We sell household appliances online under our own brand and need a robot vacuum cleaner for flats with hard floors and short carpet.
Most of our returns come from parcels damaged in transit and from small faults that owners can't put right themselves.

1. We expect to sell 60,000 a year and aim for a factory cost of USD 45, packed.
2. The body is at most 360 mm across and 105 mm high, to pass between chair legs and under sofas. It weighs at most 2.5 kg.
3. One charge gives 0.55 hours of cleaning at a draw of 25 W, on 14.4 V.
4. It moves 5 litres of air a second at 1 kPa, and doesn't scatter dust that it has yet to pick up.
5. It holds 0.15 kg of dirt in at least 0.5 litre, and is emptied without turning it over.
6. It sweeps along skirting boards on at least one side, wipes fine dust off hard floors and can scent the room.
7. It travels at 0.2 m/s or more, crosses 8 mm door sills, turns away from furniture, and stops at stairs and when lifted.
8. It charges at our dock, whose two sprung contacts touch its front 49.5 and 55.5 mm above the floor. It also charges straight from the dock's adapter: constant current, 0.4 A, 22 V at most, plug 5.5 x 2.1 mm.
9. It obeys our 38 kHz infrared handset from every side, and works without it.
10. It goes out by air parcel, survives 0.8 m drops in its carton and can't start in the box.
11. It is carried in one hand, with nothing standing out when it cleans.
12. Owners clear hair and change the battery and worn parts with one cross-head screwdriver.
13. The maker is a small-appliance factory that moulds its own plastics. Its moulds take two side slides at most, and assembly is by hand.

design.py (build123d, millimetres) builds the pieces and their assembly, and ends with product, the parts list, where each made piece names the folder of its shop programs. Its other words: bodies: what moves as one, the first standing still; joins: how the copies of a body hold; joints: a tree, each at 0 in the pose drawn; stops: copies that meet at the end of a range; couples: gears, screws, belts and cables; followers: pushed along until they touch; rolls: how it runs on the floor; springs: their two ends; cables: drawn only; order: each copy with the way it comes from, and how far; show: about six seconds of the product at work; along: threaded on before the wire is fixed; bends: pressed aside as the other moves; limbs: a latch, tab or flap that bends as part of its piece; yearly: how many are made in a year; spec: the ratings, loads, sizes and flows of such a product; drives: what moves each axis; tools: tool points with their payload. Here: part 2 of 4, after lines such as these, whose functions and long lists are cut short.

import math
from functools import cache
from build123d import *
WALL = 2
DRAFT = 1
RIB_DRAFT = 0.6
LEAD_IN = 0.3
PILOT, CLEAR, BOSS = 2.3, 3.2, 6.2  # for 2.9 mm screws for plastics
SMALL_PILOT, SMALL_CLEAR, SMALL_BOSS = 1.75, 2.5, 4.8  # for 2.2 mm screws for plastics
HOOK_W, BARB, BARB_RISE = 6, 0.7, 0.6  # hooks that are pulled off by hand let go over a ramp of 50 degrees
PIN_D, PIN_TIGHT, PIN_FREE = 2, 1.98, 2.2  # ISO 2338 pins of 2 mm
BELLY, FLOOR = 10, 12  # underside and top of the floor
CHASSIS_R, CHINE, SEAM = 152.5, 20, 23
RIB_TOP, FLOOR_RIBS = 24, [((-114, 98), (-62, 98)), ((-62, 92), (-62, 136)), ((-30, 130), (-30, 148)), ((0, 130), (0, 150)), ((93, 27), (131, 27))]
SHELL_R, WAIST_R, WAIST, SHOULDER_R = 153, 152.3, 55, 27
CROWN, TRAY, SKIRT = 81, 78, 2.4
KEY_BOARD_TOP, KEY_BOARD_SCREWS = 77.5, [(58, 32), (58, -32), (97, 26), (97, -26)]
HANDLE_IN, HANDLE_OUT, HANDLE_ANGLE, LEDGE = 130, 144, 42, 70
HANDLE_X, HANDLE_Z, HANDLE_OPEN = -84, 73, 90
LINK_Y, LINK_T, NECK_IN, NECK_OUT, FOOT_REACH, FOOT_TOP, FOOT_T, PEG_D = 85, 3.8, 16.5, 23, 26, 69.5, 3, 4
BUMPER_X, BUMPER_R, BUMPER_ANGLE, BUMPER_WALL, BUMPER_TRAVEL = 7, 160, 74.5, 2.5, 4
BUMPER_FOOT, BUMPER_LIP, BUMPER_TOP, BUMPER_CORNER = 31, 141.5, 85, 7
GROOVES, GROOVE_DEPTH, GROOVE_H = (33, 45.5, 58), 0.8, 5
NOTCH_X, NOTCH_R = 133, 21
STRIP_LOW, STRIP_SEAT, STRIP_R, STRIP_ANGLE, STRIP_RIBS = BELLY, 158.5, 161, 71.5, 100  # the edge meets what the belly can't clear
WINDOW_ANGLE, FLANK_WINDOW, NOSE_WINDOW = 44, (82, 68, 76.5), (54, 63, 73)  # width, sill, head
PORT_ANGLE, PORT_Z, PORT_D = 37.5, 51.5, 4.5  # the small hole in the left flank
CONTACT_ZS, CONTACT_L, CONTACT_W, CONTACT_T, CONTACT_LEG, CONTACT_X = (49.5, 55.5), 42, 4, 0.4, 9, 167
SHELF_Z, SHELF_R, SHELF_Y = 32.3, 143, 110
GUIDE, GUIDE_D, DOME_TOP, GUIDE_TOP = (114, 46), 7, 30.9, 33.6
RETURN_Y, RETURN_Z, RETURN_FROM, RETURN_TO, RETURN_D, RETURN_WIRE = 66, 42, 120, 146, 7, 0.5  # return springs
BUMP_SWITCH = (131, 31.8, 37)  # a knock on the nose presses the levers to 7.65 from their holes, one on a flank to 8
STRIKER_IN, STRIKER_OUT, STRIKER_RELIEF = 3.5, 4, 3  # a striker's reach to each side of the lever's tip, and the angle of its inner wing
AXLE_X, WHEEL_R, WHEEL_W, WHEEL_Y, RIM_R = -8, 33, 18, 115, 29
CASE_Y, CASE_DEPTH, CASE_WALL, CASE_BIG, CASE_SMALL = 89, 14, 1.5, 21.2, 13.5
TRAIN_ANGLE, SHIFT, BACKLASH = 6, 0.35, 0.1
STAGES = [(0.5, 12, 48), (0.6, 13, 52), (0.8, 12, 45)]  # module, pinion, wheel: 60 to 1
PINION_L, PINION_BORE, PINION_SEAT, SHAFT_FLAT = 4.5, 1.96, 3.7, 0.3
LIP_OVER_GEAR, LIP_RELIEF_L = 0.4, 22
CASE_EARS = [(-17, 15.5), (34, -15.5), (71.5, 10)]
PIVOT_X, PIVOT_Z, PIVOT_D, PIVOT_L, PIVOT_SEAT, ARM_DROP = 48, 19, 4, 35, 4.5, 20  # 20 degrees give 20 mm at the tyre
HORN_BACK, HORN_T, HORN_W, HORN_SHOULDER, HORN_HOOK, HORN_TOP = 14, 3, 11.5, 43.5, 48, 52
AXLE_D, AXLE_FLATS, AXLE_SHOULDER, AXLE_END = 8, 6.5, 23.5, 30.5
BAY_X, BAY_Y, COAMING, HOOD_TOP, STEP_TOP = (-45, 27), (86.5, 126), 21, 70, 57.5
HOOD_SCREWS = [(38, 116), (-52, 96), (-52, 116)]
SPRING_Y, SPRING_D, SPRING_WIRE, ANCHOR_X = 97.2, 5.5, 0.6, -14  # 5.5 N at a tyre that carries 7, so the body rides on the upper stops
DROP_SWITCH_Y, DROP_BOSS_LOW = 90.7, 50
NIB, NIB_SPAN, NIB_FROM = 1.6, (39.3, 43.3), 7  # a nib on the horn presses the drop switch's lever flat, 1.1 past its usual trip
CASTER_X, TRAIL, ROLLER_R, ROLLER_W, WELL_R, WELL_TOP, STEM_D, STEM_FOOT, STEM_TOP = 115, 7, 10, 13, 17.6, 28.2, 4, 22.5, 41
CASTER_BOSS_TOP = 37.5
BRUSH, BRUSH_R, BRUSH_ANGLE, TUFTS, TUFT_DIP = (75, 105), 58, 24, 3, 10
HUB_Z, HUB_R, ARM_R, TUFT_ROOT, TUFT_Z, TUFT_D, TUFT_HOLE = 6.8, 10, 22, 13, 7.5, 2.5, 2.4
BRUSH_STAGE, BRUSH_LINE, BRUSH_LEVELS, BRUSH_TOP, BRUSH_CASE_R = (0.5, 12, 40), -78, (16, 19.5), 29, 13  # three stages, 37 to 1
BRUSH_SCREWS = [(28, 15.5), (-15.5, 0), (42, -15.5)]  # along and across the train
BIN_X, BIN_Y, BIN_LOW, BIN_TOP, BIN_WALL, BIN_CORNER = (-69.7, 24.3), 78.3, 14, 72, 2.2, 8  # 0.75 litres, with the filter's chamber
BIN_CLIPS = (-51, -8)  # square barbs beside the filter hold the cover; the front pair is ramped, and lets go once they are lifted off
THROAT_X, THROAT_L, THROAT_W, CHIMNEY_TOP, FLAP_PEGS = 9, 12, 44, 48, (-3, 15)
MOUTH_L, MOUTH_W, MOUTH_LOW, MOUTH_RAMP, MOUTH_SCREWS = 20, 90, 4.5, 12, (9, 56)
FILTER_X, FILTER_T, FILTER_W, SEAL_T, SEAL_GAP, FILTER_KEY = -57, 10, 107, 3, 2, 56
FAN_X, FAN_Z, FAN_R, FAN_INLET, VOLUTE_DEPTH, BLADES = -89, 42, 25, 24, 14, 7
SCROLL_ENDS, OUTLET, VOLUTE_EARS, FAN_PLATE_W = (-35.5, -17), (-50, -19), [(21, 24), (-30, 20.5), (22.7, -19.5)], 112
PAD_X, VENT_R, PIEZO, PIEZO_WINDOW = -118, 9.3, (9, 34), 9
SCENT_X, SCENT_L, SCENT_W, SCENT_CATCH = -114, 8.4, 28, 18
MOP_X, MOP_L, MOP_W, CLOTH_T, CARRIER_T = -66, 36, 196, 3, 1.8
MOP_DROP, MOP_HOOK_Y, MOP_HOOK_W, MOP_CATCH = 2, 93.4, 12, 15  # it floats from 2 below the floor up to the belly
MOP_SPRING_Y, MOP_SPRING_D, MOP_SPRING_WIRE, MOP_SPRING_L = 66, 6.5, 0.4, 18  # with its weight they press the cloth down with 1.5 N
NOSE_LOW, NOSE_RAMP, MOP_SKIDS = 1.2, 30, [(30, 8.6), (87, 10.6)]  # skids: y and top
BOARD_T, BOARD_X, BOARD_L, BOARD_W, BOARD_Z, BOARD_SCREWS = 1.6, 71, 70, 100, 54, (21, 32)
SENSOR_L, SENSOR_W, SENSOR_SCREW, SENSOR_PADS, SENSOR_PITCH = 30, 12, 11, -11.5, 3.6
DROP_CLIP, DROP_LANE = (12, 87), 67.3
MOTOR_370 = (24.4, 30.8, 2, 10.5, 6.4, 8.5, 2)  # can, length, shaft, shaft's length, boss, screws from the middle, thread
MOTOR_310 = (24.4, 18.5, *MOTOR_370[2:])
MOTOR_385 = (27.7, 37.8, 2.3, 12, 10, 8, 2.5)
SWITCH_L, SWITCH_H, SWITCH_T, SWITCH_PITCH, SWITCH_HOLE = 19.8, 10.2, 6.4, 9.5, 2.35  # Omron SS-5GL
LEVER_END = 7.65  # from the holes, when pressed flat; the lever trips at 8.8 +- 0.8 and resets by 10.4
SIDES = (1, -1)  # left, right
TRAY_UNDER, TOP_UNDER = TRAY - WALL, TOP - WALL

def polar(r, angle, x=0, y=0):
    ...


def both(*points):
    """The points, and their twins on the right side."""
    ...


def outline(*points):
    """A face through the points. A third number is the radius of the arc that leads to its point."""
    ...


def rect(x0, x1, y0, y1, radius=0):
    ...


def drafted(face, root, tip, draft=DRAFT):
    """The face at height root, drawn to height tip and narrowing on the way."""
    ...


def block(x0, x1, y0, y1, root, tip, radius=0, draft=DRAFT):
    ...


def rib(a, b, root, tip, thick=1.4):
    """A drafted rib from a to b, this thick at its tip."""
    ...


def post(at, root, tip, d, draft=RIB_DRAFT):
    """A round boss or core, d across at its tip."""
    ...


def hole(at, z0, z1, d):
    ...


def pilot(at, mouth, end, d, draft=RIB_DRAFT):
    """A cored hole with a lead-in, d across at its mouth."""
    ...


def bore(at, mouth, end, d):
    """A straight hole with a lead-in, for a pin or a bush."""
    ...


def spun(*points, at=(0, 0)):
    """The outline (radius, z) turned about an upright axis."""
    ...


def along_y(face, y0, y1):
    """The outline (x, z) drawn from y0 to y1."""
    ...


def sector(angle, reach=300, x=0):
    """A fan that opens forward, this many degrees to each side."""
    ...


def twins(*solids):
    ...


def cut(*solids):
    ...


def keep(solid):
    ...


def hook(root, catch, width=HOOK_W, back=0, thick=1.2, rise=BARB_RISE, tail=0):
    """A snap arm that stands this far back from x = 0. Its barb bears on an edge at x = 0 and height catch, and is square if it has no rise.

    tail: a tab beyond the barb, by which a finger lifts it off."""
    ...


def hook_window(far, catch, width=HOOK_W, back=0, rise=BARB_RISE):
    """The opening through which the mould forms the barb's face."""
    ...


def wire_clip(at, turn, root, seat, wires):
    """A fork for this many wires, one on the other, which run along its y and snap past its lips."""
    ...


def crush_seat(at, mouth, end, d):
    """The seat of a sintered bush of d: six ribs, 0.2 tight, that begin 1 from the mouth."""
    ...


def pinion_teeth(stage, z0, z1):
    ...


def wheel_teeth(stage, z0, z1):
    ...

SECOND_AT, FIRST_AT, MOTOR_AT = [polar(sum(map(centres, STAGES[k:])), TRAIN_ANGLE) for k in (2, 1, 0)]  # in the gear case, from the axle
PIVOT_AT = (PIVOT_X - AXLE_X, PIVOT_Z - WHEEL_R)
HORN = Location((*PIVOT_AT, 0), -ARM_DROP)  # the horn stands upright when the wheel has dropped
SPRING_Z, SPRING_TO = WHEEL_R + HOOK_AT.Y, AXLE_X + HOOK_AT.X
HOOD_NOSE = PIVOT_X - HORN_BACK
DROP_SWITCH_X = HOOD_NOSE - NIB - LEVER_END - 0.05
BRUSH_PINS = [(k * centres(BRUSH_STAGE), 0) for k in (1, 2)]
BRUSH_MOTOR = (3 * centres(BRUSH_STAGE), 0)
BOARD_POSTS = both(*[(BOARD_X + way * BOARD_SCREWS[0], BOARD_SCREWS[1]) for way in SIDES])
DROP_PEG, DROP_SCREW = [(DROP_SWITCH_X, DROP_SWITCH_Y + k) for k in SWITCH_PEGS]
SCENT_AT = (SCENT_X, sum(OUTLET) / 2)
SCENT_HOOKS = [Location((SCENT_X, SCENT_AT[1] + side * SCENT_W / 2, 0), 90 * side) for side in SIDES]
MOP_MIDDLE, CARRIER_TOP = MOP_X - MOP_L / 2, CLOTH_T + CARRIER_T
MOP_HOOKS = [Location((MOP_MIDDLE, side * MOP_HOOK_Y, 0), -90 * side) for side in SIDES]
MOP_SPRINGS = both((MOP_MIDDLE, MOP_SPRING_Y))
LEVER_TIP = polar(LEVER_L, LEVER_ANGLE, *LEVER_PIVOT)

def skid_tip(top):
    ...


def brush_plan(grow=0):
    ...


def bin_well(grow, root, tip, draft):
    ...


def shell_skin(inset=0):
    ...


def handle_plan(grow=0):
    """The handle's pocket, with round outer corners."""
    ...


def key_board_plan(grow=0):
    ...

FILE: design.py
# ---------------------------------------------------------------- handle


def make_handle():
    inner, outer, web = HANDLE_IN + 1.1, HANDLE_OUT - 0.5, HANDLE_IN + 5.5
    with BuildPart() as handle:
        add(shell_skin())
        cut(spun((0, SEAM), (SHELL_R, SEAM), (SHELL_R, LEDGE + 1.3), (outer - 1.8, LEDGE + 1.3), (outer - 1.9, LEDGE + 2.5), (inner - 2, CROWN - 2.3, -25), (0, CROWN - 2.3)))
        keep(drafted(handle_plan(-0.5), LEDGE, CROWN + 1, 0) - hole((0, 0), 0, 99, 2 * inner))
        spine = spun((web - 0.9, LEDGE), (web + 0.9, LEDGE), (web + 1.1, TRAY - 0.5), (web - 1.1, TRAY + 0.5))
        add(spine & Rot(0, 0, 180) * drafted(sector(HANDLE_ANGLE - 9), CROWN, LEDGE - 1))
        feet = both((HANDLE_X - FOOT_REACH, LINK_Y))
        add([post(at, CROWN, FOOT_TOP, SMALL_BOSS) & shell_skin(1) for at in feet])
        add([rib((x, y), (x + 8.5, y), CROWN, FOOT_TOP, 1.6) & shell_skin(1) for x, y in feet])  # heels that bear on the links
        cut(*[pilot(at, FOOT_TOP, FOOT_TOP + 6.3, SMALL_PILOT) for at in feet])
    return handle.part


def link_hole():
    return Plane.XZ * hole((-FOOT_REACH, 0), 0, 12, SMALL_CLEAR)


def make_handle_link():
    """A gooseneck that lifts the handle over the lid's edge."""
    top = FOOT_TOP - HANDLE_Z
    with BuildPart() as link:
        with BuildSketch():
            Circle(NECK_OUT)
            Circle(NECK_IN, mode=Mode.SUBTRACT)
            add(rect(-NECK_OUT, 0, -NECK_OUT, top), mode=Mode.INTERSECT)
            add(outline((-2.8, 0), (-3, 2.5 - NECK_IN), (-6, -NECK_IN), (-3, 0.3 - NECK_OUT), (5.5, 1 - NECK_OUT), (5.5, -7), (2.8, 0)))
            Circle(2.8)
            add(rect(-FOOT_REACH, 1 - NECK_OUT, top - FOOT_T, top))
        extrude(amount=LINK_T / 2, both=True)
        add([block(-FOOT_REACH - 2.6, -FOOT_REACH + 3.6, top - FOOT_T, top, 0, way * 2.6, draft=0) for way in SIDES])
        add([post((0, 0), 0, way * 5.4, PEG_D - 0.1) for way in SIDES])
        cut(link_hole())
    return link.part


# ---------------------------------------------------------------- bumper


def bumper_skin(inset, low=STRIP_LOW - 5):
    """The plain form of the bumper, or a surface this far inside it."""
    r, top = BUMPER_R - inset, BUMPER_TOP + 0.2 - inset
    return spun((0, low), (r + (BUMPER_FOOT - low) / 20, low), (r - 1.6, 63), (137, top, inset - 22.5), (120, top + 1), (0, top + 1), at=(BUMPER_X, 0))


def window(size, play=0):
    """An opening that looks along +x and widens inward."""
    wide, sill, head = size
    side = spun((145, sill - 0.5 + play), (165, sill + 0.2 + play), (165, head - 0.3 - play), (145, head + 0.4 - play), at=(BUMPER_X, 0))
    return side & block(0, 200, play - wide / 2, wide / 2 - play, 0, 99, draft=0)


def flank(side):
    return Pos(BUMPER_X, 0) * Rot(0, 0, side * WINDOW_ANGLE) * Pos(-BUMPER_X, 0)


def bumper_trim():
    """The lip's inner edge, with the notch for the deck's nose and round corners at both ends."""
    with BuildSketch() as plan:
        add(sector(BUMPER_ANGLE, x=BUMPER_X))
        Circle(BUMPER_LIP, mode=Mode.SUBTRACT)
        with Locations((NOTCH_X, 0)):
            Circle(NOTCH_R, mode=Mode.SUBTRACT)
        fillet([v for v in plan.vertices() if 5 < abs(v.Y) < BUMPER_LIP], 9)
    return drafted(plan.face(), 0, 99, 0)


def bumper_corners():
    """What rounds the lower corner at each end."""
    r, low = BUMPER_CORNER, STRIP_LOW + 0.4
    corner = outline((-1, low - 1), (r, low - 1), (r, low), (-0.1, low + r, r + 0.1), (-1, low + r))
    return twins(Location((BUMPER_X, 0, 0), BUMPER_ANGLE - 90) * along_y(corner, BUMPER_R - 8, BUMPER_R + 2))


def guide_slots():
    with BuildSketch() as slots:
        with Locations(*both((GUIDE[0] + BUMPER_TRAVEL / 2, GUIDE[1]))):
            SlotOverall(GUIDE_D + BUMPER_TRAVEL, GUIDE_D)
    return [drafted(face, SHELF_Z - 2, SHELF_Z + 2, 0) for face in slots.faces()]


def port():
    y = polar(BUMPER_R, PORT_ANGLE)[1]
    return Plane.YZ * post((y, PORT_Z), 145, 125, PORT_D - 0.6)


@cache
def make_bumper():
    with BuildPart() as bumper:
        add(bumper_skin(0, BUMPER_FOOT))
        add(spun((0, STRIP_LOW + 1), (STRIP_SEAT, STRIP_LOW + 0.5), (STRIP_SEAT, BUMPER_FOOT), (0, BUMPER_FOOT), at=(BUMPER_X, 0)))
        room = bumper_skin(BUMPER_WALL, BUMPER_FOOT + 3) + spun((0, 0), (STRIP_SEAT - 2, 0), (STRIP_SEAT - 2, BUMPER_FOOT), (BUMPER_R - BUMPER_WALL - 0.4, BUMPER_FOOT + 3), (0, BUMPER_FOOT + 3), at=(BUMPER_X, 0))
        cut(room)
        for z in GROOVES:
            r = BUMPER_R - (z - BUMPER_FOOT) / 20
            cut(spun((r - GROOVE_DEPTH, z), (r + GROOVE_DEPTH, z - 1.2), (r + GROOVE_DEPTH - GROOVE_H / 10, z + 2 * GROOVE_H), at=(BUMPER_X, 0)))
        keep(bumper_trim())
        cut(*bumper_corners())
        within = bumper_skin(1.6)
        # the shelf rides on the chassis's rim; its tongues take the guide bushes
        with BuildSketch(mode=Mode.PRIVATE) as shelf:
            add(outline((80, -SHELF_Y + 12), (170, -SHELF_Y - 70), (170, SHELF_Y + 70), (80, SHELF_Y - 12)))
            Circle(SHELF_R + 1, mode=Mode.SUBTRACT)
            x, y = GUIDE
            add([outline((x - 8, side * (y - 6.2)), (150, side * (y - 6.8)), (150, side * (y + 10)), (x - 8, side * (y + 7.5))) for side in SIDES])
        taper = outline((80, SHELF_Z - 0.7), (170, SHELF_Z - 1.55), (170, SHELF_Z + 1.55), (80, SHELF_Z + 0.7))
        add(drafted(shelf.face(), 25, 40, 0) & along_y(taper, -170, 170) & bumper_skin(2))
        front = BUMPER_X + BUMPER_R
        add(twins(Plane.YZ * rib((y + 6.5, SHELF_Z), (y + 6.5, SHELF_Z + 7), front - 8, x - 7.5, 1.1) & within))  # they stiffen the tongues, for a lift by the bumper
        # strikers for the tips of the switches' levers
        tip, y, z = BUMP_SWITCH[0] + LEVER_END + BUMPER_TRAVEL, BUMP_SWITCH[1] + LEVER_TIP[0], BUMP_SWITCH[2] + SWITCH_T / 2
        add(twins(*[Plane.YZ * rib(a, b, front, tip, 1.3) & within for a, b in (((y, SHELF_Z), (y, z + 2)), ((y - STRIKER_IN, z), (y + STRIKER_OUT, z)))]))
        # the inner wing stays on the lever when a knock on a flank swings the bumper, and falls back from it
        cut(*twins(Location((tip, y - 0.65, 0), STRIKER_RELIEF) * block(-1, 0, -STRIKER_IN, 0, z - 2, z + 2, draft=0)))
        for side in SIDES:  # crosses that seat and centre the springs
            y = side * RETURN_Y
            add([Plane.YZ * rib((y - a * half, RETURN_Z - b * half), (y + a * half, RETURN_Z + b * half), front - 10, end, 1.1) & within
                 for half, end in ((4.5, RETURN_TO), (2.9, RETURN_TO - 16)) for a, b in ((1, 0), (0, 1))])
        add(Plane.YZ * block(-CONTACT_L / 2 - 2, CONTACT_L / 2 + 2, CONTACT_ZS[0] - 2.7, CONTACT_ZS[1] + 2.5, CONTACT_X - 3.6, CONTACT_X - CONTACT_T, 1, 3) - bumper_skin(1.2))
        cut(window(NOSE_WINDOW), *[flank(side) * window(FLANK_WINDOW) for side in SIDES], *guide_slots(), port(), *contact_slots())
    return bumper.part


def contact_slots():
    edge = CONTACT_L / 2
    return twins(*[Plane.YZ * block(edge - 1.4, edge + 0.1, z - CONTACT_W / 2 - 0.1, z + CONTACT_W / 2 + 0.1, CONTACT_X + 1, CONTACT_X - 8, draft=RIB_DRAFT) for z in CONTACT_ZS])


def pane(size):
    wide, sill, head = size
    with BuildPart() as glass:
        add((bumper_skin(0) - bumper_skin(BUMPER_WALL + 0.1)) & window(size, 0.12))
        flange = spun((140, sill - 1.8), (165, sill - 2.3), (165, head + 1.3), (140, head + 0.8), at=(BUMPER_X, 0))
        add((bumper_skin(BUMPER_WALL) - bumper_skin(BUMPER_WALL + 1.2)) & flange & block(0, 200, 0.12 - wide / 2, wide / 2 - 0.12, 0, 99, draft=0))
    return glass.part


def make_flank_window():
    return pane(FLANK_WINDOW)


def make_nose_window():
    return pane(NOSE_WINDOW)


def make_bumper_strip():
    with BuildPart() as strip:
        add(spun((STRIP_SEAT, STRIP_LOW), (STRIP_R - 1, STRIP_LOW), (STRIP_R, STRIP_LOW + 1, -1), (STRIP_R, BUMPER_FOOT - 1), (STRIP_R - 1, BUMPER_FOOT, -1), (STRIP_SEAT, BUMPER_FOOT)))
        keep(drafted(sector(STRIP_ANGLE), 0, 99, 0))
        pitch = 2 * STRIP_ANGLE / STRIP_RIBS
        with BuildSketch(Plane.XY.offset(STRIP_LOW)):
            with PolarLocations(STRIP_R, STRIP_RIBS - 1, pitch - STRIP_ANGLE, 2 * STRIP_ANGLE - pitch):
                RegularPolygon(0.7, 4)
        extrude(amount=BUMPER_FOOT - STRIP_LOW, mode=Mode.SUBTRACT)  # flutes between fine ribs
    return strip.part


def make_charging_contact():
    """A strip whose legs pass through the bumper's nose."""
    with BuildPart() as contact:
        with BuildSketch():
            for inset, mode in ((0, Mode.ADD), (CONTACT_T, Mode.SUBTRACT)):
                plan = rect(-CONTACT_LEG - inset, -inset, inset - CONTACT_L / 2, CONTACT_L / 2 - inset)
                add(plan.fillet_2d(3 * CONTACT_T - inset, plan.vertices().group_by(Axis.X)[-1]), mode=mode)
        extrude(amount=CONTACT_W / 2, both=True)
    return contact.part


def make_guide_bush():
    seat, r = DOME_TOP - WALL, GUIDE_D / 2 - 0.15
    with BuildPart() as bush:
        add(spun((CLEAR / 2, seat - 1.6), (5.4, seat - 1.6), (5.4, seat), (r + 0.05, seat), (r, GUIDE_TOP - 0.3), (r - 0.3, GUIDE_TOP), (CLEAR / 2, GUIDE_TOP)))
    return bush.part


def coil(outer, wire, length):
    with BuildPart() as spring:
        with BuildSketch():
            Circle(outer / 2)
            Circle(outer / 2 - wire, mode=Mode.SUBTRACT)
        extrude(amount=length)
    return spring.part


def make_bumper_spring():
    return coil(RETURN_D, RETURN_WIRE, RETURN_TO - RETURN_FROM)


# ---------------------------------------------------------------- drive wheels, all
# The gear case is the swinging arm. It is drawn for the right side, from the axle: x forward, y up, z outboard.


def case_plan(grow=0):
    big, small, far = CASE_BIG + grow, CASE_SMALL + grow, math.hypot(*MOTOR_AT)
    touch = math.degrees(math.acos((big - small) / far))
    plan = outline((*polar(big, -touch), -big), polar(small, -touch, far), (far + small, 0, -small), (*polar(small, touch, far), -small), polar(big, touch), (-big, 0, -big))
    return Rot(0, 0, TRAIN_ANGLE) * plan


def motor_screws(motor, at=(0, 0)):
    return [(at[0], at[1] + way * motor[5]) for way in SIDES]


def horn_plans():
    """The horn's blade and its gusset."""
    back, front = -HORN_BACK, HORN_T - HORN_BACK
    return HORN * rect(back, front, 20, HORN_TOP), HORN * outline((back + 1, 20), (0, 20), (front, HORN_SHOULDER - 1), (back + 1, HORN_SHOULDER - 1))


def nib_plan():
    return HORN * rect(-HORN_BACK - NIB, 0.5 - HORN_BACK, *NIB_SPAN)


def horn_reliefs():
    """Room for the lid's tail beside the horn's head, and the inboard notch of the neck that the spring hooks round."""
    neck = SPRING_Y - CASE_Y - 1.5
    return [HORN * block(-HORN_BACK - 1, 0, low, high, -1, deep, draft=RIB_DRAFT) for low, high, deep in ((HORN_SHOULDER, HORN_TOP + 1, neck - 1.6), (HORN_HOOK - 0.8, HORN_HOOK + 0.8, neck))]


def gear_case():
    with BuildPart() as case:
        add(drafted(case_plan(), CASE_DEPTH, 0, RIB_DRAFT))
        add([post(at, CASE_DEPTH, 0, SMALL_BOSS) for at in CASE_EARS] + [post(PIVOT_AT, CASE_DEPTH, 0, 8.2)])
        add(rib(PIVOT_AT, MOTOR_AT, CASE_DEPTH, 0, 3))
        # the horn takes the spring, works the drop switch and is the arm's lower stop
        blade, gusset = horn_plans()
        add([drafted(blade, 0, HORN_W, RIB_DRAFT), drafted(gusset, 0, WALL, 0), drafted(nib_plan(), NIB_FROM, HORN_W, RIB_DRAFT)])
        cut(drafted(case_plan(-CASE_WALL), CASE_DEPTH, WALL, RIB_DRAFT))
        add([post((0, 0), WALL, 3, 12), post(FIRST_AT, WALL, 4.3, 4.6), post(SECOND_AT, WALL, 2.8, 4.6), *[post(at, 0, -2, 4.4) for at in (FIRST_AT, SECOND_AT)]])
        cut(
            bore((0, 0), 3, 0, AXLE_D + 0.15),
            *[bore(at, z, -1, PIN_TIGHT) for at, z in ((FIRST_AT, 4.3), (SECOND_AT, 2.8))],
            bore(MOTOR_AT, 0, WALL, MOTOR_370[4] + 0.1),
            *[hole(at, 0, WALL, 2.2) for at in motor_screws(MOTOR_370, MOTOR_AT)],
            *[pilot(at, CASE_DEPTH, WALL, SMALL_PILOT) for at in CASE_EARS],
            hole(PIVOT_AT, 0, PIVOT_SEAT, PIVOT_D - 0.04),
            pilot(PIVOT_AT, CASE_DEPTH, PIVOT_SEAT, PIVOT_D + 0.25),
            HORN * block(-HORN_BACK - 1, 0, HORN_HOOK - 0.8, HORN_HOOK + 0.8, HORN_W + 1, SPRING_Y - CASE_Y + 1.5, draft=RIB_DRAFT),
            *horn_reliefs(),
        )
    return case.part


def gear_cover():
    top, bush_end = CASE_DEPTH + WALL, CASE_DEPTH + 8
    with BuildPart() as cover:
        add([drafted(case_plan(), CASE_DEPTH, top, 0), *[hole(at, CASE_DEPTH, top, SMALL_BOSS + 0.6) for at in CASE_EARS], hole(PIVOT_AT, CASE_DEPTH, top, 8.5)])
        add(rib(PIVOT_AT, MOTOR_AT, CASE_DEPTH, top, 3.3))
        add(drafted(case_plan(-CASE_WALL - 0.15), CASE_DEPTH, CASE_DEPTH - 1, 0) - drafted(case_plan(-CASE_WALL - 1.35), CASE_DEPTH, CASE_DEPTH - 1, 0))  # dust lip
        # the lip is lower where the second gear's teeth pass it
        cut(Location((*SECOND_AT, 0), TRAIN_ANGLE) * block(-LIP_RELIEF_L / 2, LIP_RELIEF_L / 2, -CASE_BIG, CASE_BIG, CASE_DEPTH - 1, CASE_DEPTH - LIP_OVER_GEAR, draft=0))
        add([post((0, 0), top, bush_end + 1.2, 15.6), *[post(at, CASE_DEPTH, CASE_DEPTH - 0.8, 4.6) for at in (FIRST_AT, SECOND_AT)]])
        add(post(MOTOR_AT, CASE_DEPTH, PINION_SEAT + PINION_L + 0.4, 5))  # keeps the pinion on its shaft
        cut(
            crush_seat((0, 0), CASE_DEPTH, bush_end, 12),  # sintered bush 8 x 12 x 8
            pilot(MOTOR_AT, PINION_SEAT + PINION_L + 0.4, CASE_DEPTH, 2.8),
            hole((0, 0), bush_end, bush_end + 2, AXLE_D + 1.5),
            *[bore(at, CASE_DEPTH - 0.8, top - 0.95, PIN_D + 0.05) for at in (FIRST_AT, SECOND_AT)],
            *[hole(at, CASE_DEPTH, top, SMALL_CLEAR) for at in CASE_EARS],
            hole(PIVOT_AT, CASE_DEPTH, top, PIVOT_D + 0.05),
        )
    return cover.part


def make_right_gear_case():
    return gear_case()


def make_left_gear_case():
    return mirror(gear_case(), Plane.XZ)


def make_right_gear_cover():
    return gear_cover()


def make_left_gear_cover():
    return mirror(gear_cover(), Plane.XZ)


def shaft_flat(start):
    """The flat on a geared motor's shaft, from this far out to its tip."""
    return block(MOTOR_370[2] / 2 - SHAFT_FLAT, 3, -3, 3, start, MOTOR_370[3] + 2, draft=0)


def make_pinion():
    with BuildPart() as pinion:
        add(pinion_teeth(STAGES[0], 0, PINION_L))
        cut(hole((0, 0), 0, PINION_L, PINION_BORE) - shaft_flat(0))
    return pinion.part


def make_first_gear():
    with BuildPart() as gear:
        add([wheel_teeth(STAGES[0], 4.5, 7.5), pinion_teeth(STAGES[1], 7.5, 13)])
        cut(hole((0, 0), 0, CASE_DEPTH, PIN_FREE))
    return gear.part


def make_second_gear():
    with BuildPart() as gear:
        add([pinion_teeth(STAGES[2], 3, 9.4), wheel_teeth(STAGES[1], 9.4, 12.8)])
        cut(hole((0, 0), 0, CASE_DEPTH, PIN_FREE))
    return gear.part


def hexagon(flats):
    return outline(*[polar(flats / math.sqrt(3), 60 * k) for k in range(6)])


def make_axle_gear():
    """The last gear and the wheel's axle in one."""
    with BuildPart() as gear:
        add(wheel_teeth(STAGES[2], 3.2, 8.7))
        cut(spun((5.7, 8.7), (5.8, 5.4), (14.3, 5.4), (14.4, 8.7)))
        add([hole((0, 0), 0.4, 5, AXLE_D - 0.1), post((0, 0), CASE_DEPTH - 1, AXLE_SHOULDER, AXLE_D - 0.34), post((0, 0), 5, CASE_DEPTH - 0.2, 10.4), drafted(hexagon(AXLE_FLATS), AXLE_SHOULDER, AXLE_END - 0.2, RIB_DRAFT)])
        chamfer(gear.faces().sort_by(Axis.Z)[-1].edges(), LEAD_IN)
        cut(post((0, 0), 0, 18.5, 3.9), pilot((0, 0), AXLE_END, 20.3, PILOT))
    return gear.part


WHEEL_IN, WHEEL_OUT = WHEEL_Y - CASE_Y - WHEEL_W / 2, WHEEL_Y - CASE_Y + WHEEL_W / 2


def make_wheel():
    seat, web = AXLE_END + WALL, WHEEL_OUT - WALL
    with BuildPart() as wheel:
        add(spun(
            (CLEAR / 2, AXLE_END), (CLEAR / 2, seat), (3.6, seat), (3.7, WHEEL_OUT), (RIM_R + 1.2, WHEEL_OUT), (RIM_R + 1.2, WHEEL_OUT - 1.2), (RIM_R + 0.15, WHEEL_OUT - 1.2),
            (RIM_R - 0.2, WHEEL_IN), (RIM_R - 1.7, WHEEL_IN), (RIM_R - 2, web), (5.7, web), (5.5, AXLE_SHOULDER), (CLEAR / 2, AXLE_SHOULDER),
        ))
        add([rib(polar(5, 60 * k + 30), polar(RIM_R - 1, 60 * k + 30), web, AXLE_SHOULDER + 2, 1.1) for k in range(6)])
        cut(drafted(hexagon(AXLE_FLATS + 0.1), AXLE_SHOULDER, AXLE_END, RIB_DRAFT))
    return wheel.part


def make_tyre():
    grooves = 24
    with BuildPart() as tyre:
        with BuildSketch(Plane.XY.offset(WHEEL_IN)):
            Circle(WHEEL_R)
            with PolarLocations(WHEEL_R, grooves, start_angle=180 / grooves):
                Rectangle(3, 2.6, mode=Mode.SUBTRACT)
        extrude(amount=WHEEL_W - 1.2)
        cut(spun((0, WHEEL_IN), (RIM_R - 0.2, WHEEL_IN), (RIM_R + 0.15, WHEEL_OUT - 1.2), (0, WHEEL_OUT - 1.2)))  # moulded onto the rim
    return tyre.part


def hood_form(inset, low):
    """The left hood's outside, or its room: an arch over the wheel and a step over the arm."""
    (x0, x1), (y0, y1), out = BAY_X, BAY_Y, WALL + 0.6 - inset
    arch = block(x0 - out, x1 + out, WHEEL_Y - WHEEL_W / 2 - 1.2 - out, y1 - 0.6 + out, low, HOOD_TOP - inset, draft=RIB_DRAFT)
    arch = arch.fillet(24 - inset, arch.edges().group_by(Axis.Z)[-1].filter_by(Axis.Y))
    step = block(x0 - out + 0.01, x1 + out - 0.01, y0 - 0.3 - out, WHEEL_Y, low, STEP_TOP - inset, draft=RIB_DRAFT)
    return arch + step.fillet(16 - inset, step.edges().group_by(Axis.Z)[-1].filter_by(Axis.Y).sort_by(Axis.X)[:1])


def hood_mouth():
    return block(BAY_X[1] - 1, 60, BAY_Y[0] - 6, CASE_Y + CASE_DEPTH + 4.5, COAMING - 1, STEP_TOP - WALL, draft=RIB_DRAFT)


def make_left_hood():
    cheek = CASE_Y + CASE_DEPTH + 4.7
    with BuildPart() as hood:
        add(hood_form(0, COAMING))
        add(block(BAY_X[1], PIVOT_X + 5.5, cheek, BAY_Y[1], COAMING, COAMING + WALL, 2, 0))  # holds the pivot pin down
        add(block(HOOD_SCREWS[1][0] - 4, BAY_X[0] - 1, HOOD_SCREWS[1][1] - 4, HOOD_SCREWS[2][1] + 4, COAMING, COAMING + WALL, 2, 0))
        for y, x0, x1 in ((cheek + 1.2, BAY_X[1], PIVOT_X + 5), (BAY_Y[1] - 1.4, BAY_X[1], PIVOT_X + 5), (HOOD_SCREWS[1][1] + 10, BAY_X[0], HOOD_SCREWS[1][0] - 3.5)):  # gussets
            add(rib((x0, y), (x1, y), COAMING, COAMING + 16) & along_y(outline((x0, COAMING), (x1, COAMING), (x1, COAMING + 4), (x0, COAMING + 16)), y - 2, y + 2))
        add(block(DROP_SWITCH_X - 5.5, BAY_X[1] + 2, DROP_SWITCH_Y - 8.3, BAY_Y[0] - 1.5, COAMING, STEP_TOP, draft=RIB_DRAFT))  # pier under the switch's screw
        cut(hood_form(WALL, COAMING - 1), hood_mouth())
        add(block(DROP_SWITCH_X - 5, HOOD_NOSE, DROP_SWITCH_Y - 7.8, CASE_Y + CASE_DEPTH + 1, STEP_TOP - WALL, STEP_TOP, draft=0))
        add(rib((AXLE_X - 4, CASE_Y + CASE_DEPTH + 1), (AXLE_X + 4, CASE_Y + CASE_DEPTH + 1), STEP_TOP - 1, WHEEL_R + CASE_BIG, 1.6))  # upper stop of the arm
        add([post(DROP_PEG, STEP_TOP, STEP_TOP + 4, SWITCH_HOLE - 0.15), post(DROP_SCREW, STEP_TOP - 1, DROP_BOSS_LOW, SMALL_BOSS)])
        add(wire_clip(DROP_CLIP, 90, STEP_TOP, DROP_LANE, 2))  # keeps the switch's leads off the spring
        cut(pilot(DROP_SCREW, STEP_TOP, DROP_BOSS_LOW, SMALL_PILOT))
        add([rib((ANCHOR_X - 1.2, SPRING_Y - 4.5), (ANCHOR_X - 1.2, SPRING_Y + 3.5), STEP_TOP, SPRING_Z + 4, 2.3), rib((ANCHOR_X - 9, SPRING_Y - 3.5), (ANCHOR_X - 1, SPRING_Y - 3.5), STEP_TOP, SPRING_Z + 2)])
        cut(block(ANCHOR_X - 4, ANCHOR_X + 2, SPRING_Y - 0.8, SPRING_Y + 0.8, SPRING_Z + 5, SPRING_Z + 1, draft=RIB_DRAFT), *[hole(at, COAMING, COAMING + WALL, CLEAR) for at in HOOD_SCREWS])
    return hood.part


def make_right_hood():
    return mirror(make_left_hood(), Plane.XZ)


ARM_SPRING_L = round(SPRING_TO - ANCHOR_X - 1.2, 1)


def make_arm_spring():
    return coil(SPRING_D, SPRING_WIRE, ARM_SPRING_L)


# ---------------------------------------------------------------- caster

CHEEK_IN, CHEEK_OUT = ROLLER_W / 2 + 0.4, ROLLER_W / 2 + 3


def caster_axle_hole():
    return Plane.XZ * hole((-TRAIL, ROLLER_R), -12, 12, PIN_TIGHT)


def make_caster_fork():
    under = STEM_FOOT
    with BuildPart() as yoke:
        add([hole((0, 0), under, under + 2.5, 2 * WELL_R - 2), post((0, 0), under + 2.5, WELL_TOP - 0.1, 6.8)])
        cheek = outline((-TRAIL - 4.5, under + 1), (-TRAIL - 3.5, ROLLER_R - 1), (-TRAIL - 1, 4.5), (0, 4.5), (12.7, BELLY + 1), (13, under + 1))  # its chin rides up a 10 mm sill
        add(twins(along_y(cheek, 0, 12) & block(-15, 15, CHEEK_IN - 0.15, CHEEK_OUT + 0.15, under + 1, 0, draft=RIB_DRAFT)))
        cut(hole((0, 0), under, WELL_TOP, STEM_D - 0.04), caster_axle_hole())
    return yoke.part


def make_caster_roller():
    half = ROLLER_W / 2
    with BuildPart() as roller:
        side = [(PIN_FREE / 2, half), (3, half), (3.1, 1), (6.4, 1), (6.5, half), (ROLLER_R - 1.7, half)]
        add(spun(*side, (ROLLER_R, 0, 14), (ROLLER_R - 1.7, -half, 14), *[(r, -z) for r, z in side[-2::-1]]))
    return roller.part


RING_CORD, RING_GROOVE = 0.8, (3.2, CASTER_BOSS_TOP - 0.1, CASTER_BOSS_TOP + 1.2)  # for an O-ring 3 x 0.8, which lets the caster be pulled out


def make_caster_stem():
    r, (groove, z0, z1) = STEM_D / 2, RING_GROOVE
    with BuildPart() as stem:
        add(spun((0, STEM_FOOT - 1.5), (3.2, STEM_FOOT - 1.5), (3.5, STEM_FOOT - 1.2), (3.5, STEM_FOOT), (r, STEM_FOOT), (r, z0), (groove / 2, z0), (groove / 2, z1), (r, z1), (r, STEM_TOP - 0.4), (r - 0.4, STEM_TOP), (0, STEM_TOP)))
    return stem.part


# ---------------------------------------------------------------- side brush

BRUSH_FACE, SPINDLE_D, SPINDLE_FLATS, SPINDLE_END, HUB_TOP = 3, 8, 6.5, 6.4, BELLY - 0.3  # for a screw like the battery door's


def make_brush_gear():
    with BuildPart() as gear:
        add([pinion_teeth(BRUSH_STAGE, 0, 3.8), wheel_teeth(BRUSH_STAGE, 3.8, 3.8 + BRUSH_FACE)])
        cut(hole((0, 0), 0, 10, PIN_FREE))
    return gear.part


def make_brush_spindle():
    seat = BRUSH_LEVELS[0] + 0.1
    with BuildPart() as spindle:
        add([wheel_teeth(BRUSH_STAGE, seat, seat + BRUSH_FACE), hole((0, 0), HUB_TOP, seat, SPINDLE_D - 0.15), drafted(hexagon(SPINDLE_FLATS), HUB_TOP, SPINDLE_END + 0.1, RIB_DRAFT)])
        chamfer(spindle.faces().sort_by(Axis.Z)[0].edges(), LEAD_IN)
        cut(hole((0, 0), SPINDLE_END, seat + BRUSH_FACE, PILOT))
    return spindle.part


def make_brush_cover():
    top = BRUSH_TOP + WALL
    with BuildPart() as cover:
        with BuildSketch(Plane.XY.offset(BRUSH_TOP)):
            add(brush_plan())
            with Locations(*BRUSH_SCREWS):
                Circle(BOSS / 2 + 0.4)
        extrude(amount=WALL)
        add(drafted(brush_plan(-1.6), BRUSH_TOP, BRUSH_TOP - 1.5, 0) - drafted(brush_plan(-2.8), BRUSH_TOP, BRUSH_TOP - 1.5, 0) - block(BRUSH_MOTOR[0] - 5, 99, -20, 20, 0, 99, draft=0))
        add([post(at, BRUSH_TOP, z + 4 + BRUSH_FACE, 4.4) for at, z in zip(BRUSH_PINS, BRUSH_LEVELS)] + [post((0, 0), BRUSH_TOP, BRUSH_LEVELS[0] + BRUSH_FACE + 0.4, 3.4)])
        cut(*[bore(at, z + 4 + BRUSH_FACE, BRUSH_TOP, PIN_D + 0.05) for at, z in zip(BRUSH_PINS, BRUSH_LEVELS)], *[hole(at, BRUSH_TOP, top, CLEAR) for at in BRUSH_SCREWS])
        cut(hole(BRUSH_MOTOR, BRUSH_TOP, top, MOTOR_310[4] + 0.1), *[hole(at, BRUSH_TOP, top, 2.2) for at in motor_screws(MOTOR_310, BRUSH_MOTOR)])
    return cover.part


TUFT_PLACES = [Rot(0, 0, 360 / TUFTS * k) * Location((TUFT_ROOT, 0, TUFT_Z), (0, 90 + TUFT_DIP, 0)) for k in range(TUFTS)]


def hub_blank():
    seat, low = SPINDLE_END - 1.5, SPINDLE_END - 2.1
    with BuildPart() as hub:
        dome = [(2.95, seat), (3.05, low - 1.9), (3.85, low - 1.9)]  # it hides the screw's head from sills
        add(spun((CLEAR / 2, seat), *dome, (HUB_R - 3, low), (HUB_R, HUB_Z + 0.5, -3), (HUB_R - 0.05, HUB_TOP), (CLEAR / 2, HUB_TOP)))
        cut(spun((5.3, HUB_TOP), (5.4, low + 1.6), (HUB_R - 3, low + 1.6), (HUB_R - 2, HUB_TOP)))
        arm = lambda tip: drafted(outline((HUB_R - 1.5, -2.6), (ARM_R, -2.3), (ARM_R, 2.3), (HUB_R - 1.5, 2.6)), HUB_Z + 0.5, tip, 8)
        add([Rot(0, 0, 360 / TUFTS * k) * arm(tip) for k in range(TUFTS) for tip in (HUB_TOP - 0.1, low - 0.4)])
        cut(drafted(hexagon(SPINDLE_FLATS + 0.1), HUB_TOP, SPINDLE_END, RIB_DRAFT))
    return hub.part


def make_brush_hub():
    with BuildPart() as hub:
        add(hub_blank())
        cut(*[place * hole((0, 0), -0.3, ARM_R, TUFT_HOLE) for place in TUFT_PLACES])
    return hub.part


def make_tuft():
    """A bundle of bristles that spreads toward its tip, where the floor bends it up. x points down."""
    dip = math.radians(TUFT_DIP)
    long = (BRUSH_R - TUFT_ROOT) / math.cos(dip)
    with BuildPart() as tuft:
        for z, high, wide in ((0, TUFT_D, TUFT_D), (12, TUFT_D, TUFT_D), (long - 12, 3.4, 6), (long, 4.4, 10.5)):
            bent = max(0, high / 2 + (z * math.sin(dip) - TUFT_Z) / math.cos(dip))
            with BuildSketch(Plane.XY.offset(z)), Locations((-bent, 0)):
                Ellipse(high / 2, wide / 2 + 0.001)
        loft(ruled=True)
    return tuft.part


# ---------------------------------------------------------------- blower
# Drawn from the motor's face: x to the left, y up, z forward.

FAN_FOOT = FLOOR - FAN_Z

def scroll_plan(grow=0, foot=FAN_FOOT):
    r, far, near, wide = FAN_R + 2.5 + grow, SCROLL_ENDS[0] - grow, SCROLL_ENDS[1] + grow, OUTLET[0] - grow
    tongue = 1 - math.sqrt(r * r - near * near)
    return outline((near, foot), (near, tongue), (r, 1, -r), (-2, 3 + r, -r - 2), (far, grow / 2 - 3, -r - 6), (wide, RIB_TOP - FAN_Z + grow / 2), (wide, foot))


def scroll(grow, foot, back):
    lean = (VOLUTE_DEPTH - back) * math.tan(math.radians(DRAFT))
    return Solid.make_loft([Pos(0, 0, VOLUTE_DEPTH) * scroll_plan(grow, foot).outer_wire(), Pos(0, 0, back) * scroll_plan(grow - lean, foot + lean).outer_wire()], ruled=True)


def volute_room():
    return scroll(0, FAN_FOOT - 5, WALL)


def make_volute():
    with BuildPart() as volute:
        add([scroll(1.8, FAN_FOOT, 0), *[post(at, VOLUTE_DEPTH, 0, SMALL_BOSS) for at in VOLUTE_EARS]])
        cut(volute_room(), bore((0, 0), 0, WALL, MOTOR_385[4] + 0.1), *[hole(at, 0, WALL, 2.8) for at in motor_screws(MOTOR_385)], *[pilot(at, VOLUTE_DEPTH, WALL, SMALL_PILOT) for at in VOLUTE_EARS])
        cut(*[hole((way * VENT_R, 0), 0, WALL, 4) for way in SIDES])  # they bleed cooling air through the motor
        cut(block(OUTLET[0] + 0.5, OUTLET[1], FAN_FOOT - 1, RIB_TOP - FAN_Z - 0.3, 0, WALL, draft=0))  # the outlet opens backward, into the plenum
    return volute.part


def make_fan_plate():
    with BuildPart() as plate:
        with BuildSketch(Plane.XY.offset(VOLUTE_DEPTH)):
            add(rect(-FAN_PLATE_W / 2, FAN_PLATE_W / 2, FAN_FOOT, TRAY_UNDER - FAN_Z - 0.1, 2))
            Circle(FAN_INLET / 2, mode=Mode.SUBTRACT)
            with Locations(*VOLUTE_EARS):
                Circle(SMALL_CLEAR / 2, mode=Mode.SUBTRACT)
        extrude(amount=WALL)
        chamfer(plate.edges().group_by(Axis.Z)[-1].filter_by(lambda edge: edge.length > 70 and edge.geom_type == GeomType.CIRCLE), 0.8)  # bell mouth
        add([block(way * 4.2 - 0.7, way * 4.2 + 0.7, -FAN_INLET / 2 - 1, FAN_INLET / 2 + 1, VOLUTE_DEPTH, VOLUTE_DEPTH + WALL, draft=0) for way in SIDES])  # finger guard
    return plate.part


DISC_LOW, BLADE_LOW, BLADE_TOP = 4.7, 5.9, 11.9


def make_impeller():
    with BuildPart() as impeller:
        add([hole((0, 0), DISC_LOW, BLADE_LOW, 2 * FAN_R), post((0, 0), BLADE_LOW, BLADE_TOP - 0.4, 5.6, 3)])
        blade = outline(polar(FAN_INLET / 2 - 2.3, -7), (*polar(FAN_R - 1.7, -56), 15.5), polar(FAN_R - 0.2, -55), (*polar(FAN_INLET / 2 - 1, 0), -17))  # swept back
        add([Rot(0, 0, 360 / BLADES * k) * drafted(blade, BLADE_LOW, BLADE_TOP + 0.8) for k in range(BLADES)])  # their noses centre the shroud
        cut(hole((0, 0), 0, BLADE_TOP, MOTOR_385[2] - 0.02), hole((0, 0), BLADE_TOP, VOLUTE_DEPTH, 2 * FAN_R) - hole((0, 0), 0, 99, FAN_INLET - 0.1))
    return impeller.part


def make_impeller_shroud():
    with BuildPart() as shroud:
        with BuildSketch(Plane.XY.offset(BLADE_TOP)):
            Circle(FAN_R)
            Circle(FAN_INLET / 2, mode=Mode.SUBTRACT)
        extrude(amount=1.2)
    return shroud.part


def die_cut(thick, face, *holes):
    with BuildPart() as pad:
        with BuildSketch():
            add(face)
            for opening in holes:
                add(opening, mode=Mode.SUBTRACT)
        extrude(amount=thick)
    return pad.part


def circle(at, d):
    return Face(Wire.make_circle(d / 2, Plane((*at, 0))))


def throat(grow=0):
    return rect(THROAT_X - THROAT_L / 2 - grow, THROAT_X + THROAT_L / 2 + grow, -THROAT_W / 2 - grow, THROAT_W / 2 + grow, max(3 + grow, 1))


def make_fan_gasket():
    """A narrow ring, so that the bin slides past it with less force than the robot weighs."""
    return die_cut(3, circle((0, 0), FAN_INLET + 10), circle((0, 0), FAN_INLET + 4))


def make_throat_gasket():
    return die_cut(3, throat(5), throat(0.5))


def make_motor_pad():
    return die_cut(3, rect(-5, 5, -9, 9, 1))


# ---------------------------------------------------------------- bin

BIN_FLOOR = BIN_LOW + BIN_WALL
BIN_FLARE = (BIN_TOP - BIN_LOW) * math.tan(math.radians(DRAFT))
BIN_MIDDLE, BIN_CATCH, BIN_LEDGE_Y = sum(BIN_X) / 2, BIN_TOP - 11, BIN_Y - 1.4
BIN_HOOK = (12, 0.4)  # width, and how far it stands back from the ledge
FILTER_H = BIN_TOP - BIN_FLOOR - 2 * SEAL_GAP
FILTER_LEAN = (BIN_TOP - BIN_FLOOR) * math.tan(math.radians(RIB_DRAFT))
CHAMBER_Y = FILTER_W / 2 + SEAL_GAP + FILTER_LEAN + 0.6
FLAP_T, PEG_TOP = 0.6, CHIMNEY_TOP + 2


def bin_form(inset, low):
    """The bin's outside, or its room. Two flutes in each side keep the cover's hooks out of the air path."""
    half = BIN_HOOK[0] / 2 + 2 + inset
    return bin_well(BIN_FLARE - inset, BIN_TOP, low, DRAFT) - twins(*[block(x - half, x + half, BIN_LEDGE_Y - 1.8 - inset, 99, BIN_LOW, BIN_TOP) for x in BIN_CLIPS])


def bin_port():
    return Plane.YZ * post((0, FAN_Z), BIN_X[0] - 2, BIN_X[0] + 3, FAN_INLET + 4, DRAFT)


def port_seat():
    """An upright face for the blower's gasket, which it squeezes by a quarter."""
    return Plane.YZ * post((0, FAN_Z), BIN_X[0] + 0.2, BIN_X[0] - 1.08, FAN_INLET + 13, 75)


def chimney_bore():
    return drafted(throat(0.3), BIN_LOW, CHIMNEY_TOP, RIB_DRAFT)


def make_bin():
    with BuildPart() as tub:
        add([bin_form(0, BIN_LOW), port_seat()])
        cut(bin_form(BIN_WALL, BIN_FLOOR))
        add(twins(*[block(x - 9, x + 9, BIN_LEDGE_Y - 1.8, BIN_LEDGE_Y + 0.2, BIN_TOP, BIN_CATCH) for x in BIN_CLIPS]))  # ledges
        add(drafted(throat(0.3 + BIN_WALL), BIN_FLOOR, CHIMNEY_TOP, RIB_DRAFT))
        x, y = FLAP_PEGS
        add(twins(rib((x - 2.5, y), (THROAT_X - THROAT_L / 2, y), BIN_FLOOR, CHIMNEY_TOP, 3.2), hole((x, y), CHIMNEY_TOP, PEG_TOP, 3.2)))
        # walls of the clean chamber, with the slot for the filter; only its rear ribs are low enough for the frame's lugs
        back, front = FILTER_X - 1.4, FILTER_X + FILTER_T + 1.9
        add(twins(
            rib((BIN_X[0] - 0.5, CHAMBER_Y), (front + 0.5, CHAMBER_Y), BIN_FLOOR, BIN_TOP, 1.2) & bin_form(0.8, BIN_LOW),
            *[rib((x, CHAMBER_Y - 7), (x, CHAMBER_Y), BIN_FLOOR, top, 1.2) for x, top in ((back, FILTER_KEY), (front, BIN_TOP - 5))],
        ))
        lead_in = outline((BIN_X[0] + 1.5, BIN_LOW), (BIN_X[0] - 0.5, BIN_LOW + 5), (BIN_X[0] - 0.5, BIN_LOW))  # rides over the blower's gasket
        cut(chimney_bore(), bin_port(), along_y(lead_in, -BIN_Y, BIN_Y))
    return tub.part


BIN_HOOKS = [(Location((x, side * BIN_LEDGE_Y, 0), -90 * side), rise) for x, rise in zip(BIN_CLIPS, (0, BARB_RISE)) for side in SIDES]
GRIP_L, GRIP_W, GRIP_WAIST, GRIP_TOP = 64, 15, 10, TOP_UNDER - 1.7


def grip_grooves(reach=GRIP_W):
    """A groove for the fingertips in each side of the bar by which the bin is lifted."""
    low, high, flare = BIN_TOP + BIN_WALL + 1, GRIP_TOP - BIN_WALL, (reach - GRIP_WAIST / 2) / 50
    sides = [outline(*[(BIN_MIDDLE + way * x, z) for x, z in ((GRIP_WAIST / 2, low), (reach, low - flare), (reach, high + flare), (GRIP_WAIST / 2, high))]) for way in SIDES]
    return [along_y(side, -GRIP_L / 2 - 1, GRIP_L / 2 + 1) for side in sides]


def make_bin_cover():
    top, (x, y) = BIN_TOP + BIN_WALL, FLAP_PEGS
    with BuildPart() as cover:
        add([bin_well(BIN_FLARE - 0.1, BIN_TOP, top, 0), Pos(BIN_MIDDLE, 0) * block(-GRIP_W / 2, GRIP_W / 2, -GRIP_L / 2, GRIP_L / 2, top, GRIP_TOP, 2)])
        fillet(cover.edges().group_by(Axis.Z)[-1], 0.8)
        lip = bin_well(BIN_FLARE - BIN_WALL - 0.2, BIN_TOP, BIN_TOP - 2.5, 0) - bin_well(BIN_FLARE - BIN_WALL - 1.5, BIN_TOP, BIN_TOP - 2.5, 0)
        add(lip - [block(clip - 10.3, clip + 10.3, -99, 99, 0, 99, draft=0) for clip in BIN_CLIPS] - twins(block(-99, FILTER_X, CHAMBER_Y - 1.2, CHAMBER_Y + 1.2, 0, 99, draft=0)))
        add(twins(rib((x - 3, y), (x + 2.5, y), BIN_TOP, PEG_TOP + 0.3)))  # they keep the flap on its pegs
        for place, rise in BIN_HOOKS:
            snap = hook(BIN_TOP, BIN_CATCH, *BIN_HOOK, 1.4, rise, tail=0 if rise else 3.5)
            add(place * snap)
            cut(place * (hook_window(top, BIN_CATCH, *BIN_HOOK, rise) - snap))
        x, y = GRIP_WAIST / 2 - 2, GRIP_L / 2 - 2
        cut(Pos(BIN_MIDDLE, 0) * block(-x, x, -y, y, BIN_TOP, GRIP_TOP - BIN_WALL, 1), *grip_grooves())
    return cover.part


def make_inlet_flap():
    x, y = FLAP_PEGS
    return die_cut(FLAP_T, rect(x - 5, THROAT_X + THROAT_L / 2 + 3, -THROAT_W / 2 - 3, THROAT_W / 2 + 3, 3), *[circle(at, 3) for at in both(FLAP_PEGS)])


def filter_rect(inset):
    return (inset - FILTER_W / 2, FILTER_W / 2 - inset, inset, FILTER_H - inset)


def filter_plan(grow=0):
    """The frame's outline, which leans as the chamber's walls do."""
    half, top = FILTER_W / 2 + grow, FILTER_H + grow
    return outline((-half, -grow), (half, -grow), (half + FILTER_LEAN, top), (-half - FILTER_LEAN, top))


def make_filter_frame():
    """z points upstream; the grid on that side carries the screen."""
    with BuildPart() as frame:
        add(drafted(filter_plan(), 0, FILTER_T, RIB_DRAFT))
        cut(block(*filter_rect(1.5), 0, FILTER_T - 1.5, draft=RIB_DRAFT))
        key = FILTER_KEY + 1 - BIN_FLOOR - SEAL_GAP
        add([block(*sorted((way * (FILTER_W / 2 - 1.4), way * FILTER_W / 2)), key, FILTER_H - 3, 0, -2.5, draft=0) for way in SIDES])  # lugs, so that it goes in one way only
        with BuildSketch(Plane.XY.offset(FILTER_T)):
            with Locations((0, FILTER_H / 2)):
                with GridLocations(26, 24.5, 4, 2):
                    RectangleRounded(24, 22.5, 1.5)
        extrude(amount=-1.5, mode=Mode.SUBTRACT)
    return frame.part


def make_filter_seal():
    """Foam tape round the frame; the bin's floor, walls and cover squeeze it by a third."""
    with BuildPart() as seal:
        add(drafted(filter_plan(SEAL_T), 1, FILTER_T - 1, 0))
        cut(drafted(filter_plan(), 0, FILTER_T, RIB_DRAFT))
    return seal.part


def make_screen():
    return die_cut(0.5, rect(*filter_rect(0.6), 1))


def make_pleated_filter():
    x0, x1, y0, y1 = filter_rect(1.6)
    folds, deep = 52, FILTER_T - 2.5
    crest = [(x0 + (x1 - x0) * k / folds, 0.4 + deep * (k % 2)) for k in range(folds + 1)]
    with BuildPart() as paper:
        add(along_y(outline(*crest, *[(x, z + 0.6) for x, z in crest[::-1]]), y0, y1))
    return paper.part


# ---------------------------------------------------------------- under the chassis


def make_mouth():
    under = BELLY - 1.8
    x0, x1, y = THROAT_X - MOUTH_L / 2, THROAT_X + MOUTH_L / 2, MOUTH_W / 2
    with BuildPart() as mouth:
        add(block(x0 - 1.8, x1 + MOUTH_RAMP, -MOUTH_SCREWS[1] - 4, MOUTH_SCREWS[1] + 4, BELLY, under, 2, 0))
        add([block(x0 - 1.8, x1 + 1.8, -y - 1.8, y + 1.8, under, MOUTH_LOW, 2, RIB_DRAFT), *[post(at, under, MOUTH_LOW - 0.5, SMALL_BOSS) for at in both(MOUTH_SCREWS)]])
        add(twins(*[rib((x, middle), (x1 + MOUTH_RAMP - 1, middle), under, low, 1.6) for x, middle, low in ((x1 - 1, y + 0.9, MOUTH_LOW), (*MOUTH_SCREWS, MOUTH_LOW - 0.5))]))  # skids
        cut(block(x0, x1, -y, y, MOUTH_LOW - 0.5, under, 1), block(x1 - 2, x1 + 3, -y, y, MOUTH_LOW - 0.5, under - 1.2, draft=0))
        # one ramp over skids, corners and flange, for sills
        cut(along_y(outline((x1, MOUTH_LOW - 1), (x1 + MOUTH_RAMP + 1, MOUTH_LOW - 1), (x1 + MOUTH_RAMP + 1, BELLY - 0.1)), -MOUTH_W, MOUTH_W))
        cut(drafted(throat(), under, BELLY, 0), hole(PIEZO, under, BELLY, PIEZO_WINDOW), *[pilot(at, BELLY, MOUTH_LOW + 0.5, SMALL_PILOT) for at in both(MOUTH_SCREWS)])
    return mouth.part


LIP_LOW, LIP_T = 0.5, 1


def make_mouth_lip():
    return die_cut(LIP_T, rect(-MOUTH_W / 2, MOUTH_W / 2, LIP_LOW, BELLY - 0.5, 1))


SCENT_LOW = BELLY - 1.5


def felt_plan(grow=0):
    return rect(-3 - grow, 3 + grow, -7 - grow, 7 + grow, 1 + grow)


def make_scent_holder():
    """A plug in the belly, whose cup holds the scent felt in the exhaust."""
    x, y = SCENT_L / 2 + 4, SCENT_W / 2 + 4
    with BuildPart() as holder:
        add(Pos(*SCENT_AT) * block(-x, x, -y - 3, y, BELLY, SCENT_LOW, 3, 30))
        cut(Pos(*SCENT_AT) * block(-3, 3, -y - 4, -y, BELLY, SCENT_LOW, draft=0))  # notch for a fingernail
        add(Pos(*SCENT_AT) * (drafted(felt_plan(1), BELLY, BELLY + 2.8, 0) - drafted(felt_plan(-0.2), BELLY, BELLY + 3, 0)))
        snap = hook(BELLY, SCENT_CATCH)
        add([place * snap for place in SCENT_HOOKS])
        cut(*[place * (hook_window(SCENT_LOW, SCENT_CATCH) - snap) for place in SCENT_HOOKS])
    return holder.part


def make_scent_felt():
    return die_cut(4, felt_plan())


MOP_HOOK = (MOP_CATCH + MOP_DROP, MOP_HOOK_W, 0.15)  # height of the barb, width, and how far it stands back


def mop_plan(front=MOP_X):
    plan = rect(MOP_X - MOP_L, front, -MOP_W / 2, MOP_W / 2)
    return plan.fillet_2d(6, plan.vertices().group_by(Axis.X)[0])


def nose_ramp(top, back):
    """The outline (x, z) of the carrier's nose, or of a skid that carries it on to this height."""
    return outline((MOP_X, NOSE_LOW), (skid_tip(top), top - 0.5), (skid_tip(top), top), (skid_tip(top) - back, top), (MOP_X, CLOTH_T))


def make_cloth_carrier():
    """Its hooks and skids slide in slots of the chassis; the ramped nose shields the cloth's edge and lifts it over sills."""
    with BuildPart() as carrier:
        add([drafted(mop_plan(), CLOTH_T, CARRIER_TOP, 0), along_y(nose_ramp(CARRIER_TOP, skid_tip(CARRIER_TOP) - MOP_X), -MOP_W / 2, MOP_W / 2)])
        add(twins(*[along_y(nose_ramp(top, 3), y - 2, y + 2) & rib((MOP_X, y), (MOP_X + 20, y), CLOTH_T, top, 1.6) for y, top in MOP_SKIDS]))
        grip = MOP_SPRING_D - 2 * MOP_SPRING_WIRE + 0.04
        add([hole(at, CARRIER_TOP, CARRIER_TOP + 3, grip) - hole(at, CARRIER_TOP, CARRIER_TOP + 3, grip - 2.4) for at in MOP_SPRINGS])  # they grip the springs' end coils
        snap = hook(CARRIER_TOP, *MOP_HOOK)
        add([place * snap for place in MOP_HOOKS])
        cut(*[place * (hook_window(CLOTH_T, *MOP_HOOK) - snap) for place in MOP_HOOKS])
    return carrier.part


def make_mop_spring():
    return coil(MOP_SPRING_D, MOP_SPRING_WIRE, MOP_SPRING_L)


def make_cloth():
    return die_cut(CLOTH_T, mop_plan(MOP_X - 0.3))


def make_battery_pad():
    return die_cut(2, rect(-22, 22, -13, 13, 2))


# ---------------------------------------------------------------- boards

# Sockets of the main board: name, series and poles, place on the board, turn
EDGE_X, EDGE_Y = BOARD_L / 2 - 4.5, BOARD_W / 2 - 4.5
SOCKETS = [
    ("battery", "XH3", (-EDGE_X, -20), 90), ("main switch", "XH4", (0.5, -EDGE_Y), 0), ("charge socket", "EH2", (-1, EDGE_Y), 0), ("contacts", "EH2", (EDGE_X, -13.4), 90),
    ("fan", "XH2", (14, -EDGE_Y), 0), ("brush", "ZH2", (12, EDGE_Y), 0), ("left wheel", "PH5", (-24, EDGE_Y), 0), ("right wheel", "PH5", (-24, -EDGE_Y), 0),
    ("left drop", "PH2", (-11.5, EDGE_Y), 0), ("right drop", "PH2", (-11.5, -EDGE_Y), 0), ("left bump", "PH2", (EDGE_X, 22), 90), ("right bump", "PH2", (EDGE_X, -22), 90),
    ("dirt", "PH2", (-EDGE_X, 34), 90), ("front cliff", "PH3", (EDGE_X, -3.5), 90), ("left cliff", "PH3", (EDGE_X, 31), 90), ("right cliff", "PH3", (EDGE_X, -31), 90),
    ("front lookout", "ZH3", (EDGE_X, 11.5), 90), ("left lookout", "ZH3", (EDGE_X, 41), 90), ("right lookout", "ZH3", (EDGE_X, -41), 90), ("keys", "PH7", (-EDGE_X, 8), 90),
]
SERIES = {"ZH": (1.5, 3.5, 5.6), "PH": (2, 4.5, 8), "EH": (2.5, 3.8, 8.1), "XH": (2.5, 5.75, 9.8)}  # JST: pitch, depth, height with the plug
KEY_SOCKET = (62, 19)
CONTROLLER_AT, BUZZER_AT, BULK_AT = (0, 0), (-19.5, -7), (-7, -17)


def bare_board(face, *holes):
    return die_cut(BOARD_T, face, *holes)


def make_main_board():
    return bare_board(rect(-BOARD_L / 2, BOARD_L / 2, -BOARD_W / 2, BOARD_W / 2, 2), *[circle((x - BOARD_X, y), CLEAR) for x, y in BOARD_POSTS])


def make_key_board():
    return bare_board(key_board_plan(), *[circle(at, SMALL_CLEAR) for at in KEY_BOARD_SCREWS])


def sensor_blank(*holes):
    return bare_board(rect(-SENSOR_L / 2, SENSOR_L / 2, -SENSOR_W / 2, SENSOR_W / 2, 1), *holes)


def make_sensor_board():
    return sensor_blank(circle((SENSOR_SCREW, 0), SMALL_CLEAR), *[circle(at, 2.5) for at in both((0, 1.9))])  # for its screw and the pegs of a TCRT5000


def make_lookout_board():
    return sensor_blank()
